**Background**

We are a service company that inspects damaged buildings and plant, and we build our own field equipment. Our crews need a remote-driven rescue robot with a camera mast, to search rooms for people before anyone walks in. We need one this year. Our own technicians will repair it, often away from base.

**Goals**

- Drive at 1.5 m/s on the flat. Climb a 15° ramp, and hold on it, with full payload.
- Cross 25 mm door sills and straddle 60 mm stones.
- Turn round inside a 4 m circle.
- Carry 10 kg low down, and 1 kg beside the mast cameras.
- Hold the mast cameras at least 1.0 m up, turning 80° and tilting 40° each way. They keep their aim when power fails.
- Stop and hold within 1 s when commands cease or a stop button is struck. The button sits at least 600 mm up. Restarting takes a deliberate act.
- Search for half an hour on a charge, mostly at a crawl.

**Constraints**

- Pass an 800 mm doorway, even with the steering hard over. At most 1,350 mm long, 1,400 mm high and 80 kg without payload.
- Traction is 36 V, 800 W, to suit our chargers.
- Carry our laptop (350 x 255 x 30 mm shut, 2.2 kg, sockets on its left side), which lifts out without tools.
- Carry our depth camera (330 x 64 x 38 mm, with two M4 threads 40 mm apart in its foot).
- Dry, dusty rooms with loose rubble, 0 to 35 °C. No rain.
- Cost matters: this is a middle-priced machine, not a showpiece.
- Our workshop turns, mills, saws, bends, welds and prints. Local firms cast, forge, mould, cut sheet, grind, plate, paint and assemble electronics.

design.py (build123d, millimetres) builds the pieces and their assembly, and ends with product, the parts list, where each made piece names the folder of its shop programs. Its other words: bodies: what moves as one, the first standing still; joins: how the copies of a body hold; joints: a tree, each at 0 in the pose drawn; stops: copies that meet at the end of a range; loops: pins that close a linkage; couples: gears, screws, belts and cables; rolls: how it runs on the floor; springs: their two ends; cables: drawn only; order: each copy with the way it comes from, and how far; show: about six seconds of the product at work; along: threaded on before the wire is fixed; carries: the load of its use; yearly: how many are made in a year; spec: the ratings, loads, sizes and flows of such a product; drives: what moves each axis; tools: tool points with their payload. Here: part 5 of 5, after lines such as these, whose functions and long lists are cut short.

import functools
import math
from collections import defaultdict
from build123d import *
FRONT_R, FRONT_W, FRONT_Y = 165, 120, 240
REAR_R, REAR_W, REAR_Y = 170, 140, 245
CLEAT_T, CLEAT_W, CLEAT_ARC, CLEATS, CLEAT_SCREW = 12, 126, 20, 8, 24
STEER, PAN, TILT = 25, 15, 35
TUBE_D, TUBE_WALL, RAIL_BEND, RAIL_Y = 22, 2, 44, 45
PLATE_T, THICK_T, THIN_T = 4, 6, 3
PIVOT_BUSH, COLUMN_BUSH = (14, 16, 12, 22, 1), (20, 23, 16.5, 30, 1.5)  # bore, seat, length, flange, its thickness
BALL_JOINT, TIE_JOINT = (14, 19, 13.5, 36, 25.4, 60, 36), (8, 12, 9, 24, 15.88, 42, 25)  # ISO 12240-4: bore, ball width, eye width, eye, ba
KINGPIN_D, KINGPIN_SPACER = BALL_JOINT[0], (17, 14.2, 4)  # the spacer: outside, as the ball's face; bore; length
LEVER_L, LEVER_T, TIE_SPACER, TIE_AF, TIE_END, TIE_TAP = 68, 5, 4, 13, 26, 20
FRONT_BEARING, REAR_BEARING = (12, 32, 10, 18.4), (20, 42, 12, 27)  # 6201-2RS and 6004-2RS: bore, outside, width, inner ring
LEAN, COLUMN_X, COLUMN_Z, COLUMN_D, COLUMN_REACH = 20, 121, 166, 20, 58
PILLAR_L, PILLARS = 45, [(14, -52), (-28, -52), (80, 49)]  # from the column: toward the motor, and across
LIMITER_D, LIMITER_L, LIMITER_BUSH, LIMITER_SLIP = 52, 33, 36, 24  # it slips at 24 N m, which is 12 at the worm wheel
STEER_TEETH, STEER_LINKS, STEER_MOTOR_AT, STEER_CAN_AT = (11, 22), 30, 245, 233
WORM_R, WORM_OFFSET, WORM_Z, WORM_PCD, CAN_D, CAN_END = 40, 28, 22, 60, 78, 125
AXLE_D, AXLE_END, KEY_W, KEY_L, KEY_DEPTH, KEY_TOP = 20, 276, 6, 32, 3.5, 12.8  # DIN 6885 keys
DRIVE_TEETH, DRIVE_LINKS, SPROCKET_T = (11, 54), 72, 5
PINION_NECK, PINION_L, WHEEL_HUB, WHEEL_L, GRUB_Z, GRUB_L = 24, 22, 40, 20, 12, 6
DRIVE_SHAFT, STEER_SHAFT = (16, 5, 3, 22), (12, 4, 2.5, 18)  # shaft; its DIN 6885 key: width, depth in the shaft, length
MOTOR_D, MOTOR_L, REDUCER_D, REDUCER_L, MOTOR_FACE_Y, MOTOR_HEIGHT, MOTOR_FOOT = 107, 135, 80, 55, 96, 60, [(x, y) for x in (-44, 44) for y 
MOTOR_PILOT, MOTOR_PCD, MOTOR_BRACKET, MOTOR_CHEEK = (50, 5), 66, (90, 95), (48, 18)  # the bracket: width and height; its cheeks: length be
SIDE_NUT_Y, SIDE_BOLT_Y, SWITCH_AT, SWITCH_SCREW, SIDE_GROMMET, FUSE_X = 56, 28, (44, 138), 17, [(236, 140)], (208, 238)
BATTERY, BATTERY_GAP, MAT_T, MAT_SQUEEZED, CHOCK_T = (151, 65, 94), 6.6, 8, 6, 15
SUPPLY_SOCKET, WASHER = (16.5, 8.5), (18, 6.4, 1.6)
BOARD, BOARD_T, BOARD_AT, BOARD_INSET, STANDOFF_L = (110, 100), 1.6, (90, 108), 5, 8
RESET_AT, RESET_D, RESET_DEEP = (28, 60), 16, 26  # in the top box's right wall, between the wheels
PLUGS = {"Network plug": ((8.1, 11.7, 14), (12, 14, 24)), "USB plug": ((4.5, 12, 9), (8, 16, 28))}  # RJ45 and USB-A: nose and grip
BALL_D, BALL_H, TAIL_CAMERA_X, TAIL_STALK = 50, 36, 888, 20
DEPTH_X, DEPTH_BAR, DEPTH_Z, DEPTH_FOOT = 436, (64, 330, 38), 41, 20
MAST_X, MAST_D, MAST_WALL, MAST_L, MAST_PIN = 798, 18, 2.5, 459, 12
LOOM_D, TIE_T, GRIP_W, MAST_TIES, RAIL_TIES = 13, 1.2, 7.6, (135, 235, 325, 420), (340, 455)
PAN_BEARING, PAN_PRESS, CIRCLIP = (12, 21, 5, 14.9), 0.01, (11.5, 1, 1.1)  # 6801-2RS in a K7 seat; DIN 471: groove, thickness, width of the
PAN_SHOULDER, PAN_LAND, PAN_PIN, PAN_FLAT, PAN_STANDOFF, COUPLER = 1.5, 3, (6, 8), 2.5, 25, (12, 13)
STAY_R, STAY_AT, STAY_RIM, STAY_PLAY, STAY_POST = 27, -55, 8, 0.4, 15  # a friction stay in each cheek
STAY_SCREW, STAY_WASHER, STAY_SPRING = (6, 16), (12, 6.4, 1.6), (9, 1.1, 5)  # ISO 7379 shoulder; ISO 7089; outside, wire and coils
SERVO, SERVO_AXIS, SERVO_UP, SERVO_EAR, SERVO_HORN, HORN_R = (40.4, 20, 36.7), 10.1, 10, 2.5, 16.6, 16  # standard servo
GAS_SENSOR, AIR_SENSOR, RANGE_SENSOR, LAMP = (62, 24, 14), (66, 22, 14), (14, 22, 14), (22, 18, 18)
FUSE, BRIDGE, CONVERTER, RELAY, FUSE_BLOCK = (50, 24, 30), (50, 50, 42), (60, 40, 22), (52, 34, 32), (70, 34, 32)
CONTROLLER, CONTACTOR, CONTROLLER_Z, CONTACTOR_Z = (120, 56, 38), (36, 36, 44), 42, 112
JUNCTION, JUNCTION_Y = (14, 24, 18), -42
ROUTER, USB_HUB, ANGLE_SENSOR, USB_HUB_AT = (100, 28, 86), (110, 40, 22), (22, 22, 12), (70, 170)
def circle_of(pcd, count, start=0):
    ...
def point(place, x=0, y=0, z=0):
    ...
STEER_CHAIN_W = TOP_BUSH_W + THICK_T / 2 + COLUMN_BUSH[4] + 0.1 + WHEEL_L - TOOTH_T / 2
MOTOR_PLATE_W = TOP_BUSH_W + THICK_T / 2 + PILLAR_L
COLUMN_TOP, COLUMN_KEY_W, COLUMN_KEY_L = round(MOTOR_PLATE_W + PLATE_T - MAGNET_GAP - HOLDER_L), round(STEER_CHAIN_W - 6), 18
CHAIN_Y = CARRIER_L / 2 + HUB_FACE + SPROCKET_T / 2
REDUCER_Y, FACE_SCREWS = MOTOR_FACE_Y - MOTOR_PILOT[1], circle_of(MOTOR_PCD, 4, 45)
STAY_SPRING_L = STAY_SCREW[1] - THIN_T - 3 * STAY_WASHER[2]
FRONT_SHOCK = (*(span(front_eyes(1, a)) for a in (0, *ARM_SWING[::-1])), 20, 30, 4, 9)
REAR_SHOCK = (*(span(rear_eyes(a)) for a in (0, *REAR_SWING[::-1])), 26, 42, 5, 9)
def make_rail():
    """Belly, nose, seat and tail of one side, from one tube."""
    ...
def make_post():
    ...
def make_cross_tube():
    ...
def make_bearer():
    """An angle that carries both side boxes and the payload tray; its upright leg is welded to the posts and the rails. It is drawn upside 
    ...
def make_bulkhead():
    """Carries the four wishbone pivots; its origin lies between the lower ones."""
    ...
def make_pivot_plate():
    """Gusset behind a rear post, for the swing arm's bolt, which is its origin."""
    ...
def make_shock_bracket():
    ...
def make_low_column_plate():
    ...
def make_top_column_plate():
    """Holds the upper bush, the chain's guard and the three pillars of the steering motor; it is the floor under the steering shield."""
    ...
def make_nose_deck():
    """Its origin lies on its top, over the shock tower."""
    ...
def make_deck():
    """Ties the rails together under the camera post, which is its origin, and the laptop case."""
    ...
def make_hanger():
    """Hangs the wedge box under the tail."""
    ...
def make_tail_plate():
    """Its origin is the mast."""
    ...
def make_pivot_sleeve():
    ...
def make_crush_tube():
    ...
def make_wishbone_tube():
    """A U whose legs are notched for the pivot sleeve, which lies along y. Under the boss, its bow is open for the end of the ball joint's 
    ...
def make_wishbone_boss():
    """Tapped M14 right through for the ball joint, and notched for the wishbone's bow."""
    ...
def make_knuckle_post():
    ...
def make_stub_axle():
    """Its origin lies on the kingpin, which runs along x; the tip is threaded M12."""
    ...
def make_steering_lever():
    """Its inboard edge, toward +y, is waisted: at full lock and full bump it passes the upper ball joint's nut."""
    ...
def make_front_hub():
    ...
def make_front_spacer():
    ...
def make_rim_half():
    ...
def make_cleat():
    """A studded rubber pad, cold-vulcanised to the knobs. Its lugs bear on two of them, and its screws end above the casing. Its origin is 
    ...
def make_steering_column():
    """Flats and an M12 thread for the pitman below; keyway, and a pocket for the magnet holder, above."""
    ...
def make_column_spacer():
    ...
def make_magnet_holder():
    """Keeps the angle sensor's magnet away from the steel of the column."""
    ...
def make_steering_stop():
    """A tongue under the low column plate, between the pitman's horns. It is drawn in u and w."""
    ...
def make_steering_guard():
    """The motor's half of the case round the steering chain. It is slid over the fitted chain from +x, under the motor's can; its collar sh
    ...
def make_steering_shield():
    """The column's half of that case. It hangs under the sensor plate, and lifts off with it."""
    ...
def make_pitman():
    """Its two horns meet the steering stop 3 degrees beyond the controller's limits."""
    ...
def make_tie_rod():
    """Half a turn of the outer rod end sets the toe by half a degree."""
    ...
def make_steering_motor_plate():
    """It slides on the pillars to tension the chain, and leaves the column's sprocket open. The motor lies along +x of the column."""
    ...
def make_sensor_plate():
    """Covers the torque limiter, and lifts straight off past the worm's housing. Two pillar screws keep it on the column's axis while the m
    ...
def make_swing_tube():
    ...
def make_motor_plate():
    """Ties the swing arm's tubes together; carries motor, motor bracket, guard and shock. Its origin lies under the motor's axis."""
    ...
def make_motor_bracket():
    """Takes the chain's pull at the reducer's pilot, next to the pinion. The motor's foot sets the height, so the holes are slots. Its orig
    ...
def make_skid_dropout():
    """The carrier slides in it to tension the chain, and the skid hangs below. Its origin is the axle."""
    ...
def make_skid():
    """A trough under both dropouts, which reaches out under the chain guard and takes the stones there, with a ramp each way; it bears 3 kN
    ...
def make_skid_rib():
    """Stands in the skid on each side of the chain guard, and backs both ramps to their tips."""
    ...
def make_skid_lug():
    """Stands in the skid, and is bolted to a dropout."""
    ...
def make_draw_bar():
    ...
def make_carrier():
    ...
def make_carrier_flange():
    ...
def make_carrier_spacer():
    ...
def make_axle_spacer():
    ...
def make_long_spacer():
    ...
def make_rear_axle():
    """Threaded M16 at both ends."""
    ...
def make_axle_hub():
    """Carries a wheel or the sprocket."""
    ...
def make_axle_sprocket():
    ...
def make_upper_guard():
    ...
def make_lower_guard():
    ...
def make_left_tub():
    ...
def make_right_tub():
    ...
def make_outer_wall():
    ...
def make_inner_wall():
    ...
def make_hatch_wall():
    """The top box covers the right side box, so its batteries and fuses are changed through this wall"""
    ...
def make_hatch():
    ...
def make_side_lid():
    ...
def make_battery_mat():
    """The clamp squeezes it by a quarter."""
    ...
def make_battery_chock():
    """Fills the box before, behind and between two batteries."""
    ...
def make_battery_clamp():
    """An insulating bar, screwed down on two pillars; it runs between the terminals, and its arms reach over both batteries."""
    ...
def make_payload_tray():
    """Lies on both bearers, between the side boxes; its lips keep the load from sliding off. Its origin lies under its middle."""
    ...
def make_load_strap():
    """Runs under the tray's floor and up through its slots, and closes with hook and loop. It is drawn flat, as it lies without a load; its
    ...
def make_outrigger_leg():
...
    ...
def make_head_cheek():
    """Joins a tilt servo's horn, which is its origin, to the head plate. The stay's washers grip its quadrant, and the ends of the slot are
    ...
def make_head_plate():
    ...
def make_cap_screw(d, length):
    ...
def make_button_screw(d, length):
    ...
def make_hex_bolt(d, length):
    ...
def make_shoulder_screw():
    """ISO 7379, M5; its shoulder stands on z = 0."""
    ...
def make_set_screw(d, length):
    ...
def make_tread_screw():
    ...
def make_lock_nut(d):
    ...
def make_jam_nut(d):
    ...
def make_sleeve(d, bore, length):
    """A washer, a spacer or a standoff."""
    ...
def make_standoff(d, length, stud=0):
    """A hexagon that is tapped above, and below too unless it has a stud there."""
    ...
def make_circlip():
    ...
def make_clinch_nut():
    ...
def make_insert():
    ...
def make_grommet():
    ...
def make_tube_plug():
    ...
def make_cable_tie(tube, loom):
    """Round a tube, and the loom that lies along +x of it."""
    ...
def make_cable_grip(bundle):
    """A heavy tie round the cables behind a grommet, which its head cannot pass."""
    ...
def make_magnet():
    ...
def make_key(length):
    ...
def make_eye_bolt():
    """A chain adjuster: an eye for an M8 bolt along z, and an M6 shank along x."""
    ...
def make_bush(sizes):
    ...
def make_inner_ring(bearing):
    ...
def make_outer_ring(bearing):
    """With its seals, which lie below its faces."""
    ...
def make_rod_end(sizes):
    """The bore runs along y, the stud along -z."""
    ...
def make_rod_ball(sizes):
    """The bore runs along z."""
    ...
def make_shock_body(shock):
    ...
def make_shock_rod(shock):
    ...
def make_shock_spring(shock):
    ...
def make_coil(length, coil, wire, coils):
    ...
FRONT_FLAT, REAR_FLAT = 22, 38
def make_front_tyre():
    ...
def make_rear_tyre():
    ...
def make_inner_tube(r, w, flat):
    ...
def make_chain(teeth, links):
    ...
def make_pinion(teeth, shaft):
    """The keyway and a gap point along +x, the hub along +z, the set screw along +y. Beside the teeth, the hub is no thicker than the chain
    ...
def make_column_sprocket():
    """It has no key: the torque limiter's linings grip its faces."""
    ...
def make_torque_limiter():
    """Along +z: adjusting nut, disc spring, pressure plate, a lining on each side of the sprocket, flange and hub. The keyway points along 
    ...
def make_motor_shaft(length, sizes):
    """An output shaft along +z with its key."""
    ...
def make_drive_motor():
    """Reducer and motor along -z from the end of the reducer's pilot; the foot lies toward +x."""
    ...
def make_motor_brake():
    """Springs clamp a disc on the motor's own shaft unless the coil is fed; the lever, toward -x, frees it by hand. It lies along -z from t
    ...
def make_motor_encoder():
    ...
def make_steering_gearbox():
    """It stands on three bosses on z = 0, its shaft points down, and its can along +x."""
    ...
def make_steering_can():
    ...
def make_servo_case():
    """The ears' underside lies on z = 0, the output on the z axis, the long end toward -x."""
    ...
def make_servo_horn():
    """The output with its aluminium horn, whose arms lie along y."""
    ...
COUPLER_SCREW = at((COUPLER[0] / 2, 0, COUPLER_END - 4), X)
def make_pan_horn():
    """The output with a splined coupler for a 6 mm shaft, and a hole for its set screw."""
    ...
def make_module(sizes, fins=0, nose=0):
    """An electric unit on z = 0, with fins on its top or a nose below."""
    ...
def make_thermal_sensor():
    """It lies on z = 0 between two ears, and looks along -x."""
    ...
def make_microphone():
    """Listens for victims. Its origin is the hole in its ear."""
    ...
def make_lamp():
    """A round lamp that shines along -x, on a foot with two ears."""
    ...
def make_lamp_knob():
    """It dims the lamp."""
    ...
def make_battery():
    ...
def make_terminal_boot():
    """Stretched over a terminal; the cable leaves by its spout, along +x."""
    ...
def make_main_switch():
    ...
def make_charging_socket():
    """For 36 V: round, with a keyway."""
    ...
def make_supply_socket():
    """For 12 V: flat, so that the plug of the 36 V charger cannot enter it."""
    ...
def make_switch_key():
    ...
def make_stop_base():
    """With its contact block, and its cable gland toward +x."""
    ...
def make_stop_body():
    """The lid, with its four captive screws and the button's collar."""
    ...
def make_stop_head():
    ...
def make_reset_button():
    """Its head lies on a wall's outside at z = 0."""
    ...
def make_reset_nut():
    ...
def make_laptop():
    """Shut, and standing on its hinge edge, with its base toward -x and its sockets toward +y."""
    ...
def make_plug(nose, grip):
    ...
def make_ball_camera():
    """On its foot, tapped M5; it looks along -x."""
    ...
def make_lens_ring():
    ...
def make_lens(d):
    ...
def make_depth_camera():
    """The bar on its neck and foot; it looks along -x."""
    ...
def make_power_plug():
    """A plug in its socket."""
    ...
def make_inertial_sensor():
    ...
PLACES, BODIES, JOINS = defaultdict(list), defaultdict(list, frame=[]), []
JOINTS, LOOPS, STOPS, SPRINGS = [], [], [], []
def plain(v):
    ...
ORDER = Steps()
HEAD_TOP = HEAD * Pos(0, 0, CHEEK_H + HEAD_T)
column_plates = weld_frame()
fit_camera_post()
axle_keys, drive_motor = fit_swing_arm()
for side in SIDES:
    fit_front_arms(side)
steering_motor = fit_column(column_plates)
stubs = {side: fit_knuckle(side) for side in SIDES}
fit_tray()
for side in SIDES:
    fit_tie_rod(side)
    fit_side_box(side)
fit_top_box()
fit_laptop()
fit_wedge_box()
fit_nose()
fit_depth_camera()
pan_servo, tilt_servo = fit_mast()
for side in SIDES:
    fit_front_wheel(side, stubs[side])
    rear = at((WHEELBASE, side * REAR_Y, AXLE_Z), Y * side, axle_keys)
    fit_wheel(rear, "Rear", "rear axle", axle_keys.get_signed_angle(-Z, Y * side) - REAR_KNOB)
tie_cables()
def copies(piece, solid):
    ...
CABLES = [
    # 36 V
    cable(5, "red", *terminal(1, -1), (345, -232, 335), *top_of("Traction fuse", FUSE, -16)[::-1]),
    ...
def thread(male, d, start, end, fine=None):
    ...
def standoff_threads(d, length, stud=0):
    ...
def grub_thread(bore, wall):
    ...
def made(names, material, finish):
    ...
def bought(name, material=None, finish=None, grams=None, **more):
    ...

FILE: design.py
DRIVE_MOTOR = "brushed DC motor 36 V 800 W 28 A with planetary gearbox 6:1 for foot and face mounting, 16 mm shaft, encoder and spring-applied brake 4 N m, 12 V 15 W, with hand release; 467 rpm, 14.5 N m"
MOTOR_THREADS = ([thread(False, 6, (MOTOR_HEIGHT, -x, y - MOTOR_FACE_Y), (MOTOR_HEIGHT - 8, -x, y - MOTOR_FACE_Y)) for x, y in MOTOR_FOOT]
                 + [thread(False, 6, (*p, -MOTOR_PILOT[1]), (*p, -MOTOR_PILOT[1] - 12)) for p in FACE_SCREWS])
LIMITER = f"friction torque limiter 52 x 33, 7 to 50 N m, set to {LIMITER_SLIP} N m, bore 20, keyway 6, with its sprocket 06B-1, 22 teeth"
STOP_STATION = "emergency stop station 68 x 68, 40 mm latching mushroom head, 2 NC, 10 A"
FLANGE_THREADS = [thread(False, 4, (s * SWITCH_SCREW, 0, 0), (s * SWITCH_SCREW, 0, -7)) for s in (-1, 1)]
LEVEL = {"left arm": 0, "right arm": 0, "swing arm": 0}

if __name__ == "__main__":
    assembly = Compound(children=[
        *copies("Post", make_post()),  # Post
        *copies("Cross tube", make_cross_tube()),  # Cross tube
        *copies("Bearer", make_bearer()),  # Bearer
        *copies("Bulkhead", make_bulkhead()),  # Bulkhead
        *copies("Pivot plate", make_pivot_plate()),  # Pivot plate
        *copies("Shock bracket", make_shock_bracket()),  # Shock bracket
        *copies("Low column plate", make_low_column_plate()),  # Low column plate
        *copies("Top column plate", make_top_column_plate()),  # Top column plate
        *copies("Nose deck", make_nose_deck()),  # Nose deck
        *copies("Deck", make_deck()),  # Deck
        *copies("Hanger", make_hanger()),  # Hanger
        *copies("Tail plate", make_tail_plate()),  # Tail plate
        *copies("Steering stop", make_steering_stop()),  # Steering stop
        *copies("Pivot sleeve", make_pivot_sleeve()),  # Pivot sleeve
        *copies("Wishbone tube", make_wishbone_tube()),  # Wishbone tube
        *copies("Wishbone boss", make_wishbone_boss()),  # Wishbone boss
        *copies("Knuckle post", make_knuckle_post()),  # Knuckle post
        *copies("Rail", make_rail()),  # Rail
        *copies("Stub axle", make_stub_axle()),  # Stub axle
        *copies("Steering lever", make_steering_lever()),  # Steering lever
        *copies("Pitman", make_pitman()),  # Pitman
        *copies("Swing tube", make_swing_tube()),  # Swing tube
        *copies("Motor plate", make_motor_plate()),  # Motor plate
        *copies("Motor bracket", make_motor_bracket()),  # Motor bracket
        *copies("Skid dropout", make_skid_dropout()),  # Skid dropout
        *copies("Draw bar", make_draw_bar()),  # Draw bar
        *copies("Carrier", make_carrier()),  # Carrier
        *copies("Carrier flange", make_carrier_flange()),  # Carrier flange
        *copies("Battery clamp", make_battery_clamp()),  # Battery clamp
        *copies("Nose stand", make_nose_stand()),  # Nose stand
        *copies("Yoke", make_yoke()),  # Yoke
        *copies("Crush tube", make_crush_tube()),  # Crush tube
        *copies("Front spacer", make_front_spacer()),  # Front spacer
        *copies("Column spacer", make_column_spacer()),  # Column spacer
        *copies("Tie rod", make_tie_rod()),  # Tie rod
        *copies("Carrier spacer", make_carrier_spacer()),  # Carrier spacer
        *copies("Axle spacer", make_axle_spacer()),  # Axle spacer
        *copies("Long spacer", make_long_spacer()),  # Long spacer
        *copies("Steering motor plate", make_steering_motor_plate()),  # Steering motor plate
        *copies("Sensor plate", make_sensor_plate()),  # Sensor plate
        *copies("Steering column", make_steering_column()),  # Steering column
        *copies("Rear axle", make_rear_axle()),  # Rear axle
        *copies("Axle sprocket", make_axle_sprocket()),  # Axle sprocket
        *copies("Mast foot", make_mast_foot()),  # Mast foot
        *copies("Rim half", make_rim_half()),  # Rim half
        *copies("Cleat", make_cleat()),  # Cleat
        *copies("Upper guard", make_upper_guard()),  # Upper guard
        *copies("Lower guard", make_lower_guard()),  # Lower guard
        *copies("Skid", make_skid()),  # Skid
        *copies("Skid rib", make_skid_rib()),  # Skid rib
        *copies("Skid lug", make_skid_lug()),  # Skid lug
        *copies("Steering guard", make_steering_guard()),  # Steering guard
        *copies("Steering shield", make_steering_shield()),  # Steering shield
        *copies("Front hub", make_front_hub()),  # Front hub
        *copies("Camera shelf", make_camera_shelf()),  # Camera shelf
        *copies("Mast cap", make_mast_cap()),  # Mast cap
        *copies("Pan housing", make_pan_housing()),  # Pan housing
        *copies("Pan spacer", make_pan_spacer()),  # Pan spacer
        *copies("Axle hub", make_axle_hub()),  # Axle hub
        *copies("Camera post", make_camera_post()),  # Camera post
        *copies("Mast", make_mast()),  # Mast
        *copies("Magnet holder", make_magnet_holder()),  # Magnet holder
        *copies("Outrigger leg", make_outrigger_leg()),  # Outrigger leg
        *copies("Outrigger bar", make_outrigger_bar()),  # Outrigger bar
        *copies("Left tub", make_left_tub()),  # Left tub
        *copies("Right tub", make_right_tub()),  # Right tub
        *copies("Outer wall", make_outer_wall()),  # Outer wall
        *copies("Inner wall", make_inner_wall()),  # Inner wall
        *copies("Hatch wall", make_hatch_wall()),  # Hatch wall
        *copies("Hatch", make_hatch()),  # Hatch
        *copies("Side lid", make_side_lid()),  # Side lid
        *copies("Top box", make_top_box()),  # Top box
        *copies("Front lid", make_front_lid()),  # Front lid
        *copies("Main lid", make_main_lid()),  # Main lid
        *copies("Lid strip", make_lid_strip()),  # Lid strip
        *copies("Case front", make_case_front()),  # Case front
        *copies("Case back", make_case_back()),  # Case back
        *copies("Stop bracket", make_stop_bracket()),  # Stop bracket
        *copies("Payload tray", make_payload_tray()),  # Payload tray
        *copies("Wedge tub", make_wedge_tub()),  # Wedge tub
        *copies("Left wedge wall", make_left_wedge_wall()),  # Left wedge wall
        *copies("Right wedge wall", make_right_wedge_wall()),  # Right wedge wall
        *copies("Wedge lid", make_wedge_lid()),  # Wedge lid
        *copies("Head cheek", make_head_cheek()),  # Head cheek
        *copies("Battery mat", make_battery_mat()),  # Battery mat
        *copies("Battery chock", make_battery_chock()),  # Battery chock
        *copies("Laptop pad", make_laptop_pad()),  # Laptop pad
        *copies("Laptop mat", make_laptop_mat()),  # Laptop mat
        *copies("Bin floor", make_bin_floor()),  # Bin floor
        *copies("Bin side", make_bin_side()),  # Bin side
        *copies("Bin front", make_bin_front()),  # Bin front
        *copies("Bin back", make_bin_back()),  # Bin back
        *copies("Head plate", make_head_plate()),  # Head plate
        *copies("Control board", make_control_board()),  # Control board
        *copies("Cap screw M4x25", make_cap_screw(4, 25)),  # Cap screw M4x25
        *copies("Cap screw M5x35", make_cap_screw(5, 35)),  # Cap screw M5x35
        *copies("Cap screw M6x16", make_cap_screw(6, 16)),  # Cap screw M6x16
        *copies("Cap screw M6x20", make_cap_screw(6, 20)),  # Cap screw M6x20
        *copies("Cap screw M8x12", make_cap_screw(8, 12)),  # Cap screw M8x12
        *copies("Cap screw M8x16", make_cap_screw(8, 16)),  # Cap screw M8x16
        *copies("Cap screw M8x30", make_cap_screw(8, 30)),  # Cap screw M8x30
        *copies("Cap screw M8x35", make_cap_screw(8, 35)),  # Cap screw M8x35
        *copies("Cap screw M8x40", make_cap_screw(8, 40)),  # Cap screw M8x40
        *copies("Cap screw M14x140", make_cap_screw(14, 140)),  # Cap screw M14x140
        *copies("Button screw M3x6", make_button_screw(3, 6)),  # Button screw M3x6
        *copies("Button screw M3x8", make_button_screw(3, 8)),  # Button screw M3x8
        *copies("Button screw M4x6", make_button_screw(4, 6)),  # Button screw M4x6
        *copies("Button screw M4x8", make_button_screw(4, 8)),  # Button screw M4x8
        *copies("Button screw M4x12", make_button_screw(4, 12)),  # Button screw M4x12
        *copies("Bright screw M4x12", make_button_screw(4, 12)),  # Bright screw M4x12
        *copies("Button screw M4x16", make_button_screw(4, 16)),  # Button screw M4x16
        *copies("Button screw M5x8", make_button_screw(5, 8)),  # Button screw M5x8
        *copies("Button screw M5x12", make_button_screw(5, 12)),  # Button screw M5x12
        *copies("Button screw M5x16", make_button_screw(5, 16)),  # Button screw M5x16
        *copies("Button screw M6x12", make_button_screw(6, 12)),  # Button screw M6x12
        *copies("Hex bolt M8x20", make_hex_bolt(8, 20)),  # Hex bolt M8x20
        *copies("Hex bolt M10x110", make_hex_bolt(10, 110)),  # Hex bolt M10x110
        *copies("Set screw M3x3", make_set_screw(3, 3)),  # Set screw M3x3
        *copies("Set screw M5x6", make_set_screw(5, 6)),  # Set screw M5x6
        *copies("Set screw M5x10", make_set_screw(5, 10)),  # Set screw M5x10
        *copies("Lock nut M4", make_lock_nut(4)),  # Lock nut M4
        *copies("Lock nut M5", make_lock_nut(5)),  # Lock nut M5
        *copies("Lock nut M6", make_lock_nut(6)),  # Lock nut M6
        *copies("Lock nut M8", make_lock_nut(8)),  # Lock nut M8
        *copies("Lock nut M10", make_lock_nut(10)),  # Lock nut M10
        *copies("Lock nut M12", make_lock_nut(12)),  # Lock nut M12
        *copies("Lock nut M14", make_lock_nut(14)),  # Lock nut M14
        *copies("Lock nut M16", make_lock_nut(16)),  # Lock nut M16
        *copies("Jam nut M8", make_jam_nut(8)),  # Jam nut M8
        *copies("Jam nut M14", make_jam_nut(14)),  # Jam nut M14
        *copies("Washer M12", make_sleeve(24, 13, 2.5)),  # Washer M12
        *copies("Large washer", make_sleeve(*WASHER)),  # Large washer
        *copies("Circlip", make_circlip()),  # Circlip
        *copies("Tread screw", make_tread_screw()),  # Tread screw
        *copies("Clinch nut", make_clinch_nut()),  # Clinch nut
        *copies("Insert", make_insert()),  # Insert
        *copies("Standoff", make_sleeve(4.2, 3, STANDOFF_L)),  # Standoff
        *copies("Magnet", make_magnet()),  # Magnet
        *copies("Axle washer", make_sleeve(34, 17, 3)),  # Axle washer
        *copies("Tie spacer", make_sleeve(11, 8.2, TIE_SPACER)),  # Tie spacer
        *copies("Kingpin spacer", make_sleeve(*KINGPIN_SPACER)),  # Kingpin spacer
        *copies("Pillar", make_standoff(6, PILLAR_L, 10)),  # Pillar
        *copies("Battery pillar", make_standoff(6, MAT_SQUEEZED + BATTERY[2])),  # Battery pillar
        *copies("Servo standoff", make_standoff(3, PAN_STANDOFF, 6)),  # Servo standoff
        *copies("Stay post", make_standoff(5, STAY_POST, 7)),  # Stay post
        *copies("Friction washer", make_sleeve(*STAY_WASHER)),  # Friction washer
        *copies("Washer M6", make_sleeve(*STAY_WASHER)),  # Washer M6
        *copies("Stay spring", make_coil(STAY_SPRING_L, *STAY_SPRING)),  # Stay spring
        *copies("Stay screw", make_shoulder_screw()),  # Stay screw
        *copies("Camera stalk", make_sleeve(12, 5.3, TAIL_STALK)),  # Camera stalk
        *copies("Grommet", make_grommet()),  # Grommet
        *copies("Mast tie", make_cable_tie(MAST_D, LOOM_D)),  # Mast tie
        *copies("Rail tie", make_cable_tie(TUBE_D, 4)),  # Rail tie
        *copies("Load strap", make_load_strap()),  # Load strap
        *copies("Cable grip", make_cable_grip(5)),  # Cable grip
        *copies("Bundle grip", make_cable_grip(12.6)),  # Bundle grip
        *copies("Tube plug", make_tube_plug()),  # Tube plug
        *copies("Key 32", make_key(KEY_L)),  # Key 32
        *copies("Key 18", make_key(COLUMN_KEY_L)),  # Key 18

        *copies("Eye bolt", make_eye_bolt()),  # Eye bolt
        *copies("Pivot bush", make_bush(PIVOT_BUSH)),  # Pivot bush
        *copies("Column bush", make_bush(COLUMN_BUSH)),  # Column bush
        *copies("Bearing 6201 outer ring", make_outer_ring(FRONT_BEARING)),  # Bearing 6201 outer ring
        *copies("Bearing 6201 inner ring", make_inner_ring(FRONT_BEARING)),  # Bearing 6201 inner ring
        *copies("Bearing 6004 outer ring", make_outer_ring(REAR_BEARING)),  # Bearing 6004 outer ring
        *copies("Bearing 6004 inner ring", make_inner_ring(REAR_BEARING)),  # Bearing 6004 inner ring
        *copies("Bearing 6801 outer ring", make_outer_ring(PAN_BEARING)),  # Bearing 6801 outer ring
        *copies("Bearing 6801 inner ring", make_inner_ring(PAN_BEARING)),  # Bearing 6801 inner ring
        *copies("Ball joint", make_rod_end(BALL_JOINT)),  # Ball joint
        *copies("Ball joint ball", make_rod_ball(BALL_JOINT)),  # Ball joint ball
        *copies("Rod end", make_rod_end(TIE_JOINT)),  # Rod end
        *copies("Rod end ball", make_rod_ball(TIE_JOINT)),  # Rod end ball
        *copies("Front shock body", make_shock_body(FRONT_SHOCK)),  # Front shock body
        *copies("Front shock rod", make_shock_rod(FRONT_SHOCK)),  # Front shock rod
        *copies("Front shock spring", make_shock_spring(FRONT_SHOCK)),  # Front shock spring
        *copies("Rear shock body", make_shock_body(REAR_SHOCK)),  # Rear shock body
        *copies("Rear shock rod", make_shock_rod(REAR_SHOCK)),  # Rear shock rod
        *copies("Rear shock spring", make_shock_spring(REAR_SHOCK)),  # Rear shock spring
        *copies("Front tyre", make_front_tyre()),  # Front tyre
        *copies("Front inner tube", make_inner_tube(FRONT_R, FRONT_W, FRONT_FLAT)),  # Front inner tube
        *copies("Rear tyre", make_rear_tyre()),  # Rear tyre
        *copies("Rear inner tube", make_inner_tube(REAR_R, REAR_W, REAR_FLAT)),  # Rear inner tube
        *copies("Drive chain", make_chain(DRIVE_TEETH, DRIVE_LINKS)),  # Drive chain
        *copies("Steering chain", make_chain(STEER_TEETH, STEER_LINKS)),  # Steering chain
        *copies("Drive pinion", make_pinion(DRIVE_TEETH[0], DRIVE_SHAFT)),  # Drive pinion
        *copies("Pinion", make_pinion(STEER_TEETH[0], STEER_SHAFT)),  # Pinion
        *copies("Column sprocket", make_column_sprocket()),  # Column sprocket
        *copies("Torque limiter", make_torque_limiter()),  # Torque limiter
        *copies("Drive motor", make_drive_motor()),  # Drive motor
        *copies("Drive motor shaft", make_motor_shaft(CHAIN_Y + 3 - MOTOR_FACE_Y, DRIVE_SHAFT)),  # Drive motor shaft
        *copies("Motor brake", make_motor_brake()),  # Motor brake
        *copies("Motor encoder", make_motor_encoder()),  # Motor encoder
        *copies("Steering gearbox", make_steering_gearbox()),  # Steering gearbox
        *copies("Steering motor can", make_steering_can()),  # Steering motor can
        *copies("Steering motor shaft", make_motor_shaft(MOTOR_PLATE_W + PLATE_T + 3 - STEER_CHAIN_W, STEER_SHAFT)),  # Steering motor shaft
        *copies("Servo", make_servo_case()),  # Servo
        *copies("Servo horn", make_servo_horn()),  # Servo horn
        *copies("Pan horn", make_pan_horn()),  # Pan horn
        *copies("Battery", make_battery()),  # Battery
        *copies("Terminal boot", make_terminal_boot()),  # Terminal boot
        *copies("Main switch", make_main_switch()),  # Main switch
        *copies("Charging socket", make_charging_socket()),  # Charging socket
        *copies("Supply socket", make_supply_socket()),  # Supply socket
        *copies("Switch key", make_switch_key()),  # Switch key
        *copies("Stop button base", make_stop_base()),  # Stop button base
        *copies("Stop button", make_stop_body()),  # Stop button
        *copies("Stop button head", make_stop_head()),  # Stop button head
        *copies("Reset button", make_reset_button()),  # Reset button
        *copies("Reset nut", make_reset_nut()),  # Reset nut
        *copies("Traction fuse", make_module(FUSE)),  # Traction fuse
        *copies("Supply fuse", make_module(FUSE)),  # Supply fuse
        *copies("Fuse block", make_module(FUSE_BLOCK)),  # Fuse block
        *copies("Steering bridge", make_module(BRIDGE, 6)),  # Steering bridge
        *copies("Servo converter", make_module(CONVERTER, 6)),  # Servo converter
        *copies("Stop relay", make_module(RELAY)),  # Stop relay
        *copies("Drive controller", make_module(CONTROLLER, 7)),  # Drive controller
        *copies("Contactor", make_module(CONTACTOR)),  # Contactor
        *copies("Router", make_module(ROUTER)),  # Router
        *copies("USB hub", make_module(USB_HUB)),  # USB hub
        *copies("Angle sensor", make_module(ANGLE_SENSOR, nose=3)),  # Angle sensor
        *copies("Gas sensor", make_module(GAS_SENSOR)),  # Gas sensor
        *copies("Air sensor", make_module(AIR_SENSOR)),  # Air sensor
        *copies("Thermal sensor", make_thermal_sensor()),  # Thermal sensor
        *copies("Microphone", make_microphone()),  # Microphone
        *copies("Head junction", make_module(JUNCTION)),  # Head junction
        *copies("Range sensor", make_module(RANGE_SENSOR)),  # Range sensor
        *copies("Lamp", make_lamp()),  # Lamp
        *copies("Lamp knob", make_lamp_knob()),  # Lamp knob
        *copies("Power plug", make_power_plug()),  # Power plug
        *copies("Inertial sensor", make_inertial_sensor()),  # Inertial sensor
        *copies("Laptop", make_laptop()),  # Laptop
        *copies("USB plug", make_plug(*PLUGS["USB plug"])),  # USB plug
        *copies("Network plug", make_plug(*PLUGS["Network plug"])),  # Network plug
        *copies("Ball camera", make_ball_camera()),  # Ball camera
        *copies("Lens ring", make_lens_ring()),  # Lens ring
        *copies("Lens", make_lens(17.8)),  # Lens
        *copies("Depth camera", make_depth_camera()),  # Depth camera
        *copies("Depth lens", make_lens(16.8)),  # Depth lens
    ])

product = {
    "name": "Rescue robot with camera mast",
    "yearly": 1,
    "pieces": {
        **made("Post, Cross tube, Bearer, Bulkhead, Pivot plate, Shock bracket, Low column plate, Top column plate, Nose deck, Deck", "mild steel S235", "black paint"),
        **made("Hanger, Tail plate, Steering stop, Pivot sleeve, Wishbone tube, Wishbone boss, Knuckle post, Steering lever, Pitman, Swing tube", "mild steel S235", "black paint"),
        **made("Motor plate, Motor bracket, Skid dropout, Draw bar, Carrier, Carrier flange, Column spacer, Nose stand, Yoke", "mild steel S235", "black paint"),
        **made("Rail, Stub axle, Skid, Skid rib, Skid lug", "structural steel S355", "black paint"),
        **made("Crush tube, Front spacer, Tie rod, Carrier spacer, Axle spacer, Long spacer, Pan spacer, Steering motor plate, Sensor plate", "mild steel S235", "zinc steel"),
        **made("Steering column, Rear axle, Axle sprocket", "steel C45", "blackened steel"),
        **made("Mast foot", "steel C45", "zinc steel"),
        **made("Battery clamp", "acetal (POM)", "black plastic"),
        **made("Rim half", "steel DC01", "black paint"),
        **made("Cleat", "rubber NR", "#262626 rubber"),
        **made("Upper guard, Lower guard, Steering guard, Steering shield", "PA12", "#262626 plastic"),
        **made("Front hub, Camera shelf, Mast cap, Pan housing", "aluminium 6061-T6", "black anodised aluminium"),
        **made("Axle hub", "aluminium 7075-T6", "black anodised aluminium"),
        **made("Camera post, Mast, Magnet holder", "aluminium 6061-T6", "aluminium"),
        **made("Outrigger leg, Outrigger bar", "aluminium 6063-T6", "aluminium"),
        **made("Left tub, Right tub, Outer wall, Inner wall, Hatch wall, Hatch, Side lid, Top box, Front lid, Main lid, Lid strip", "aluminium 5052-H32", "black paint"),
        **made("Case front, Case back, Wedge tub, Left wedge wall, Right wedge wall, Wedge lid, Head cheek, Stop bracket, Payload tray", "aluminium 5052-H32", "black paint"),
        **made("Battery mat, Battery chock, Laptop pad, Laptop mat", "foam", "black foam"),
        **made("Bin floor, Bin side, Bin front, Bin back, Head plate", "acrylic", "#4a4536 clear"),
        **made("Control board", "FR4", "green"),
        "Cap screw M4x25": bought("ISO4762 M4x25"),
        "Cap screw M5x35": bought("ISO4762 M5x35"),
        "Cap screw M6x16": bought("ISO4762 M6x16"),
        "Cap screw M6x20": bought("ISO4762 M6x20"),
        "Cap screw M8x12": bought("ISO4762 M8x12"),
        "Cap screw M8x16": bought("ISO4762 M8x16", finish="blackened steel"),
        "Cap screw M8x30": bought("ISO4762 M8x30"),
        "Cap screw M8x35": bought("ISO4762 M8x35"),
        "Cap screw M8x40": bought("ISO4762 M8x40"),
        "Cap screw M14x140": bought("ISO4762 M14x140"),
        "Button screw M3x6": bought("ISO7380 M3x6", finish="blackened steel"),
        "Button screw M3x8": bought("ISO7380 M3x8", finish="blackened steel"),
        "Button screw M4x6": bought("ISO7380 M4x6", finish="blackened steel"),
        "Button screw M4x8": bought("ISO7380 M4x8", finish="blackened steel"),
        "Button screw M4x12": bought("ISO7380 M4x12", finish="blackened steel"),
        "Bright screw M4x12": bought("ISO7380 M4x12", finish="zinc steel"),
        "Button screw M4x16": bought("ISO7380 M4x16", finish="blackened steel"),
        "Button screw M5x8": bought("ISO7380 M5x8", finish="blackened steel"),
        "Button screw M5x12": bought("ISO7380 M5x12", finish="blackened steel"),
        "Button screw M5x16": bought("ISO7380 M5x16", finish="blackened steel"),
        "Button screw M6x12": bought("ISO7380 M6x12", finish="blackened steel"),
        "Hex bolt M8x20": bought("ISO4017 M8x20"),
        "Hex bolt M10x110": bought("ISO4017 M10x110"),
        "Set screw M3x3": bought("ISO4026 M3x3"),
        "Set screw M5x6": bought("ISO4026 M5x6"),
        "Set screw M5x10": bought("ISO4026 M5x10"),
        "Lock nut M4": bought("ISO10511 M4"),
        "Lock nut M5": bought("ISO7040 M5"),
        "Lock nut M6": bought("ISO7040 M6"),
        "Lock nut M8": bought("ISO7040 M8"),
        "Lock nut M10": bought("ISO7040 M10"),
        "Lock nut M12": bought("ISO7040 M12"),
        "Lock nut M14": bought("ISO7040 M14"),
        "Lock nut M16": bought("ISO7040 M16"),
        "Jam nut M8": bought("ISO4035 M8"),
        "Jam nut M14": bought("ISO4035 M14"),
        "Washer M12": bought("ISO7089 M12"),
        "Large washer": bought("large washer ISO7093 M6, 18 x 1.6", "steel", "zinc steel", 2.8),
        "Circlip": bought("shaft circlip DIN 471 12 x 1, groove 11.5 x 1.1", "spring steel", "blackened steel", 0.5, flexible=True),
        "Tread screw": bought("TAPPING 4.8x13"),
        "Clinch nut": bought("CLINCH M4"),
        "Insert": bought("INSERT M4x8"),
        "Standoff": bought("STANDOFF M3x8"),
        "Magnet": bought("diametrically magnetised disc magnet 6 x 3", "neodymium", "chrome", 0.6),
        "Axle washer": bought("washer BS 4320 form C, 17 x 34 x 3", "steel", "zinc steel", 16),
        "Tie spacer": bought("rod end spacer 8.2 x 11 x 4", "steel", "zinc steel", 1.3),
        "Kingpin spacer": bought("rod end spacer 14.2 x 17 x 4", "steel", "zinc steel", 2.2),
        "Pillar": bought("male-female hexagon standoff M6 x 45 + 10, 10 across flats, steel", "steel", "zinc steel", 30, threads=standoff_threads(6, PILLAR_L, 10)),
        "Battery pillar": bought("hexagon standoff M6 x 100, female-female, 10 across flats, aluminium", "aluminium", "aluminium", 22, threads=standoff_threads(6, MAT_SQUEEZED + BATTERY[2])),
        "Servo standoff": bought("brass standoff M3 x 25 with a 6 mm stud", "brass", "brass", 5.5, threads=standoff_threads(3, PAN_STANDOFF, 6)),
        "Stay post": bought("male-female hexagon standoff M5 x 15 + 7, 8 across flats, steel", "steel", "zinc steel", 6, threads=standoff_threads(5, STAY_POST, 7)),
        "Friction washer": bought("NYLON M6"),
        "Washer M6": bought("ISO7089 M6"),
        "Stay spring": bought("compression spring, wire 1.1, 9 outside, 10 N/mm, free length 12.7", "spring steel", "zinc steel", 0.9),
        "Stay screw": bought("shoulder screw 6 x 16, M5, ISO 7379, 12.9", "alloy steel 12.9", "blackened steel", 7.3, threads=[thread(True, 5, (0, 0, -2.4), (0, 0, -9.5))]),
        "Camera stalk": bought("aluminium round spacer 5.3 x 12 x 20", "aluminium", "black anodised aluminium", 5),
        "Grommet": bought("push-in rubber grommet, bore 15, for a 20 mm hole in 1.5 mm sheet", "rubber", "black rubber", 1.9),
        "Mast tie": bought("nylon cable tie 4.8 wide, drawn tight and cut off", "pa66", "black plastic", 0.6, flexible=True),
        "Rail tie": bought("nylon cable tie 4.8 wide, drawn tight and cut off", "pa66", "black plastic", 0.6, flexible=True),
        "Load strap": bought("nylon webbing strap 25 x 1, 0.8 m long, with hook-and-loop ends", "pa66", "black plastic", 20, flexible=True),
        "Cable grip": bought("nylon cable tie 7.6 wide, drawn tight and cut off", "pa66", "black plastic", 0.7, flexible=True),
        "Bundle grip": bought("nylon cable tie 7.6 wide, drawn tight and cut off", "pa66", "black plastic", 1, flexible=True),
        "Tube plug": bought("tube plug for a 22 x 2 tube", "LDPE", "black plastic", 1.2, flexible=True),
        "Key 32": bought("parallel key DIN6885 A 6 x 6 x 32, steel C45", "steel C45", "steel", 9),
        "Key 18": bought("parallel key DIN6885 A 6 x 6 x 18, steel C45", "steel C45", "steel", 5),
        "Eye bolt": bought("chain adjuster eye bolt M6 x 70, eye 8.4", "steel", "zinc steel", 23, threads=[thread(True, 6, (30, 0, 0), (70, 0, 0))]),
        "Pivot bush": bought("flanged plain bush 14 x 16 x 12, flange 22, plastic", "filled pa6 with solid lubricant", "dark grey plastic", 1.1),
        "Column bush": bought("flanged plain bush 20 x 23 x 16.5, flange 30, plastic", "filled pa6 with solid lubricant", "dark grey plastic", 3),
        "Bearing 6201 outer ring": bought("BEARING 6201"),
        "Bearing 6201 inner ring": bought("BEARING 6201"),
        "Bearing 6004 outer ring": bought("BEARING 6004"),
        "Bearing 6004 inner ring": bought("BEARING 6004"),
        "Bearing 6801 outer ring": bought("BEARING 6801"),
        "Bearing 6801 inner ring": bought("BEARING 6801"),
        "Ball joint": bought("rod end bearing SA14 T/K, ISO 12240-4, M14 stud, 21 kN", "zinc steel", "zinc steel", 88, threads=[thread(True, 14, (0, 0, -60), (0, 0, -24))]),
        "Ball joint ball": bought("rod end bearing SA14 T/K, ISO 12240-4, M14 stud, 21 kN", "bearing steel", "chrome", 38),
        "Rod end": bought("rod end bearing SA8 T/K, ISO 12240-4, M8 stud, 10 kN", "zinc steel", "zinc steel", 22, threads=[thread(True, 8, (0, 0, -42), (0, 0, -17))]),
        "Rod end ball": bought("rod end bearing SA8 T/K, ISO 12240-4, M8 stud, 10 kN", "bearing steel", "chrome", 10),
        "Front shock body": bought("coil-over shock absorber 188 mm, stroke 25.5, spring 16.5 N/mm, free length 135", "steel", "black paint", 150),
        "Front shock rod": bought("coil-over shock absorber 188 mm, stroke 25.5, spring 16.5 N/mm, free length 135", "steel", "blackened steel", 90),
        "Front shock spring": bought("coil-over shock absorber 188 mm, stroke 25.5, spring 16.5 N/mm, free length 135", "spring steel", "#d9dadc paint", 75),
        "Rear shock body": bought("coil-over shock absorber 212 mm, stroke 46, spring 14 N/mm, free length 160", "steel", "black paint", 260),
        "Rear shock rod": bought("coil-over shock absorber 212 mm, stroke 46, spring 14 N/mm, free length 160", "steel", "blackened steel", 130),
        "Rear shock spring": bought("coil-over shock absorber 212 mm, stroke 46, spring 14 N/mm, free length 160", "spring steel", "#d9dadc paint", 165),
        "Front tyre": bought("pneumatic knobby tyre 13 x 5.00-6 with inner tube and TR13 valve, 330 x 120, 100 kg", "rubber", "black rubber", 1600),
        "Front inner tube": bought("pneumatic knobby tyre 13 x 5.00-6 with inner tube and TR13 valve, 330 x 120, 100 kg", "butyl rubber", "black rubber", 250),
        "Rear tyre": bought("pneumatic knobby tyre 145/70-6 with inner tube and TR13 valve, 340 x 140, 120 kg", "rubber", "black rubber", 1900),
        "Rear inner tube": bought("pneumatic knobby tyre 145/70-6 with inner tube and TR13 valve, 340 x 140, 120 kg", "butyl rubber", "black rubber", 250),
        "Drive chain": bought("roller chain 06B-1, simplex, 72 pitches", "steel", "grey steel", 280),
        "Steering chain": bought("roller chain 06B-1, simplex, 30 pitches", "steel", "grey steel", 117),
        "Drive pinion": bought("sprocket 06B-1, 11 teeth, grooved hub 28, bore 16, keyway 5", "steel C45", "steel", 65, threads=grub_thread(DRIVE_SHAFT[0], GRUB_L)),
        "Pinion": bought("sprocket 06B-1, 11 teeth, bore 12, keyway 4", "steel C45", "steel", 70, threads=grub_thread(STEER_SHAFT[0], GRUB_L)),
        "Column sprocket": bought(LIMITER, "steel C45", "steel", 100),
        "Torque limiter": bought(LIMITER, "steel", "blackened steel", 260, threads=grub_thread(COLUMN_D, (WHEEL_HUB - COLUMN_D) / 2)),
        "Drive motor": bought(DRIVE_MOTOR, "steel", "black paint", 5100, threads=MOTOR_THREADS),
        "Drive motor shaft": bought(DRIVE_MOTOR, "steel", "steel", 72),
        "Motor brake": bought(DRIVE_MOTOR, "steel", "blackened steel", 1100),
        "Motor encoder": bought(DRIVE_MOTOR, "ABS", "black plastic", 100),
        "Steering gearbox": bought("worm gear motor 12 V 60 W 5 A, 20 rpm, 10 N m, self-locking", "aluminium", "aluminium", 550, threads=[thread(False, 6, (*p, 0), (*p, 12)) for p in circle_of(WORM_PCD, 3, 90)]),
        "Steering motor can": bought("worm gear motor 12 V 60 W 5 A, 20 rpm, 10 N m, self-locking", "steel", "black paint", 1100),
        "Steering motor shaft": bought("worm gear motor 12 V 60 W 5 A, 20 rpm, 10 N m, self-locking", "steel", "steel", 48),
        "Servo": bought("metal-geared digital servo, standard size, 180 deg, 3 N m, 6 V, 2.1 A", "pa6, glass-filled", "black plastic", 56),
        "Servo horn": bought("metal-geared digital servo, standard size, 180 deg, 3 N m, 6 V, 2.1 A", "aluminium", "aluminium", 5, threads=[thread(False, 3, (*p, SERVO_HORN), (*p, SERVO_HORN - 3)) for p in circle_of(2 * HORN_R, 2, 90)]),
        "Pan horn": bought("metal-geared digital servo, standard size, 180 deg, 3 N m, 6 V, 2.1 A", "aluminium", "aluminium", 5, threads=[thread(False, 3, plain(COUPLER_SCREW.position), plain(point(COUPLER_SCREW, z=-3)))]),
        "Battery": bought("sealed lead-acid high-rate battery 12 V 7 Ah, 151 x 65 x 94, M5 bolt terminals, 105 A for 5 s", "ABS", "dark grey plastic", 2150),
        "Terminal boot": bought("insulating boot for an M5 terminal and a 6 mm2 cable", "rubber", "black rubber", 2),
        "Main switch": bought("battery master switch 48 V 100 A", "pa6", "black plastic", 70, threads=FLANGE_THREADS),
        "Charging socket": bought("round two-pole panel charging socket 36 V, keyed, 50 A", "pa6", "black plastic", 35, threads=FLANGE_THREADS),
        "Supply socket": bought("flat two-pole panel charging socket 12 V, polarised, 45 A", "pa6", "yellow plastic", 20, threads=FLANGE_THREADS),
        "Switch key": bought("battery master switch 48 V 100 A", "pa6", "red plastic", 5),
        "Stop button base": bought(STOP_STATION, "PC", "grey plastic", 90),
        "Stop button": bought(STOP_STATION, "PC", "yellow plastic", 50),
        "Stop button head": bought(STOP_STATION, "pa6", "red plastic", 15),
        "Reset button": bought("sealed reset button, 1 NO, 3 A, barrel M16 x 1, 26 deep", "stainless steel 304", "stainless steel", 16, threads=[thread(True, RESET_D, (0, 0, 0), (0, 0, -15), 1)]),
        "Reset nut": bought("panel nut M16 x 1, 18 across flats", "nickel brass", "nickel", 2.4, threads=[thread(False, RESET_D, (0, 0, 0), (0, 0, 3), 1)]),
        "Traction fuse": bought("covered fuse holder with 50 A 58 V bolt-down MIDI fuse", "ABS", "black plastic", 45),
        "Supply fuse": bought("fuse holder with 30 A blade fuse", "ABS", "black plastic", 40),
        "Fuse block": bought("covered blade fuse block with negative bus, fuses 15 A, 10 A and 7.5 A", "ABS", "black plastic", 80),
        "Steering bridge": bought("H-bridge motor driver module 12 V 43 A with heat sink and current sense", "aluminium", "aluminium", 70),
        "Servo converter": bought("step-down converter module 12 V to 6 V 10 A, current limited", "aluminium", "aluminium", 85),
        "Stop relay": bought("two-pole power relay 12 V, 2 x 30 A", "ABS", "black plastic", 85),
        "Drive controller": bought("reversing brushed motor controller 36 V 60 A, current limit set to 55 A, with low-voltage cut-out and voltage monitor", "aluminium", "aluminium", 380),
        "Contactor": bought("DC contactor 48 V 80 A, coil 12 V 4 W", "ABS", "black plastic", 150),
        "Router": bought("wireless router 12 V 6 W", "ABS", "black plastic", 220),
        "USB hub": bought("powered USB hub, 12 ports, 12 V", "ABS", "black plastic", 140),
        "Angle sensor": bought("absolute magnetic angle sensor 5 V", "ABS", "black plastic", 15),
        "Gas sensor": bought("carbon dioxide sensor module 5 V", "ABS", "#c9c83a plastic", 25),
        "Air sensor": bought("air temperature and humidity sensor module 5 V", "ABS", "grey plastic", 25),
        "Thermal sensor": bought("thermal array sensor module, 32 x 24 points, field 55 x 35 deg, USB 5 V", "ABS", "black plastic", 18),
        "Microphone": bought("microphone module, USB 5 V", "ABS", "dark grey plastic", 10),
        "Head junction": bought("junction block with four keyed servo sockets, 6 V 10 A", "ABS", "black plastic", 10),
        "Range sensor": bought("infrared range sensor 5 V", "ABS", "#2f5fc0 plastic", 8),
        "Lamp": bought("LED spot lamp 6 V 1 W", "aluminium", "aluminium", 20),
        "Lamp knob": bought("LED spot lamp 6 V 1 W", "ABS", "black plastic", 2),
        "Power plug": bought("two-pole power plug and socket, keyed, 30 A", "pa6", "#d8d46a plastic", 7),
        "Inertial sensor": bought("inertial sensor module, USB 5 V", "ABS", "#2f3fc0 plastic", 8),
        "Laptop": bought("laptop computer 15 inch, with its own battery", "ABS", "#27406e plastic", 2200),
        "USB plug": bought("USB-A plug, moulded on the hub's own cable", "PVC", "black plastic", 6),
        "Network plug": bought("network plug RJ45 with boot, moulded on a 5 mm cable", "PVC", "blue plastic", 5),
        "Ball camera": bought("USB ball camera 50 mm on a foot, 5 V", "ABS", "black plastic", 60, threads=[thread(False, 5, (0, 0, 0), (0, 0, 11))]),
        "Lens ring": bought("USB ball camera 50 mm on a foot, 5 V", "ABS", "chrome", 2),
        "Lens": bought("USB ball camera 50 mm on a foot, 5 V", "glass", "black glass", 2),
        "Depth camera": bought("depth camera bar 330 x 64 x 38 on a foot, USB, 12 V", "ABS", "black plastic", 600, threads=[thread(False, 4, (0, s * DEPTH_FOOT, 0), (0, s * DEPTH_FOOT, 10)) for s in (-1, 1)]),
        "Depth lens": bought("depth camera bar 330 x 64 x 38 on a foot, USB, 12 V", "glass", "black glass", 2),
    },
    "bodies": dict(BODIES),
    "joins": JOINS,
    "joints": JOINTS,
    "stops": STOPS,
    "loops": LOOPS,
    "springs": SPRINGS,
    "couples": [
        {"follows": "drive shaft", "drive": "rear axle", "between": ["Drive pinion-1", "Axle sprocket-1"], "belt": "Drive chain-1"},
        {"follows": "steering shaft", "drive": "steering", "between": ["Pinion-1", "Column sprocket-1"], "belt": "Steering chain-1"},
    ],
    "drives": [
        {"joint": "rear axle", "by": drive_motor, "rated": 68, "peak": 130, "speed": 570, "brake": True},  # the motor's own
        {"joint": "steering", "by": steering_motor, "rated": 18, "peak": LIMITER_SLIP, "speed": 60},  # the motor could give 36; the torque limiter slips first
        {"joint": "pan", "by": pan_servo[::-1], "rated": 1, "peak": 3, "speed": 60},
        {"joint": "tilt", "by": tilt_servo, "rated": 2, "peak": 6, "speed": 60},
    ],
    "tools": [{"on": "Head plate-1", "at": plain(point(HEAD_TOP, z=BALL_H)), "payload_kg": 1}],
    "rolls": {
        "along": [-1, 0, 0], "wheels": [["left wheel", "Front tyre-1"], ["right wheel", "Front tyre-2"], ["rear axle", *(f"Cleat-{k + 1}" for k in range(2 * CLEATS))]], "driven_by": "rear axle"},
    "carries": [{"on": ["Payload tray-1"], "newtons": 100}],
    "cables": CABLES,
    "order": ORDER,
    "show": [
        {"move": {"steering": -STEER, "pan": -PAN, "tilt": TILT, **LEVEL}, "seconds": 1},
        {"move": {"rear axle": 150, "pan": 55, **LEVEL, "left arm": 9}, "seconds": 1.2},
        {"move": {"rear axle": 300, "pan": -80, "tilt": 10, **LEVEL, "right arm": 9, "swing arm": 6}, "seconds": 1.5},
        {"move": {"rear axle": 360, "steering": -STEER - 35, "tilt": 70, **LEVEL}, "seconds": 1},
        {"move": {"steering": 0, "pan": 0, "tilt": 0, **LEVEL}, "seconds": 1.3},
    ],
    "spec": {"grams": 60000, "volts": 36, "watts": 800},
}
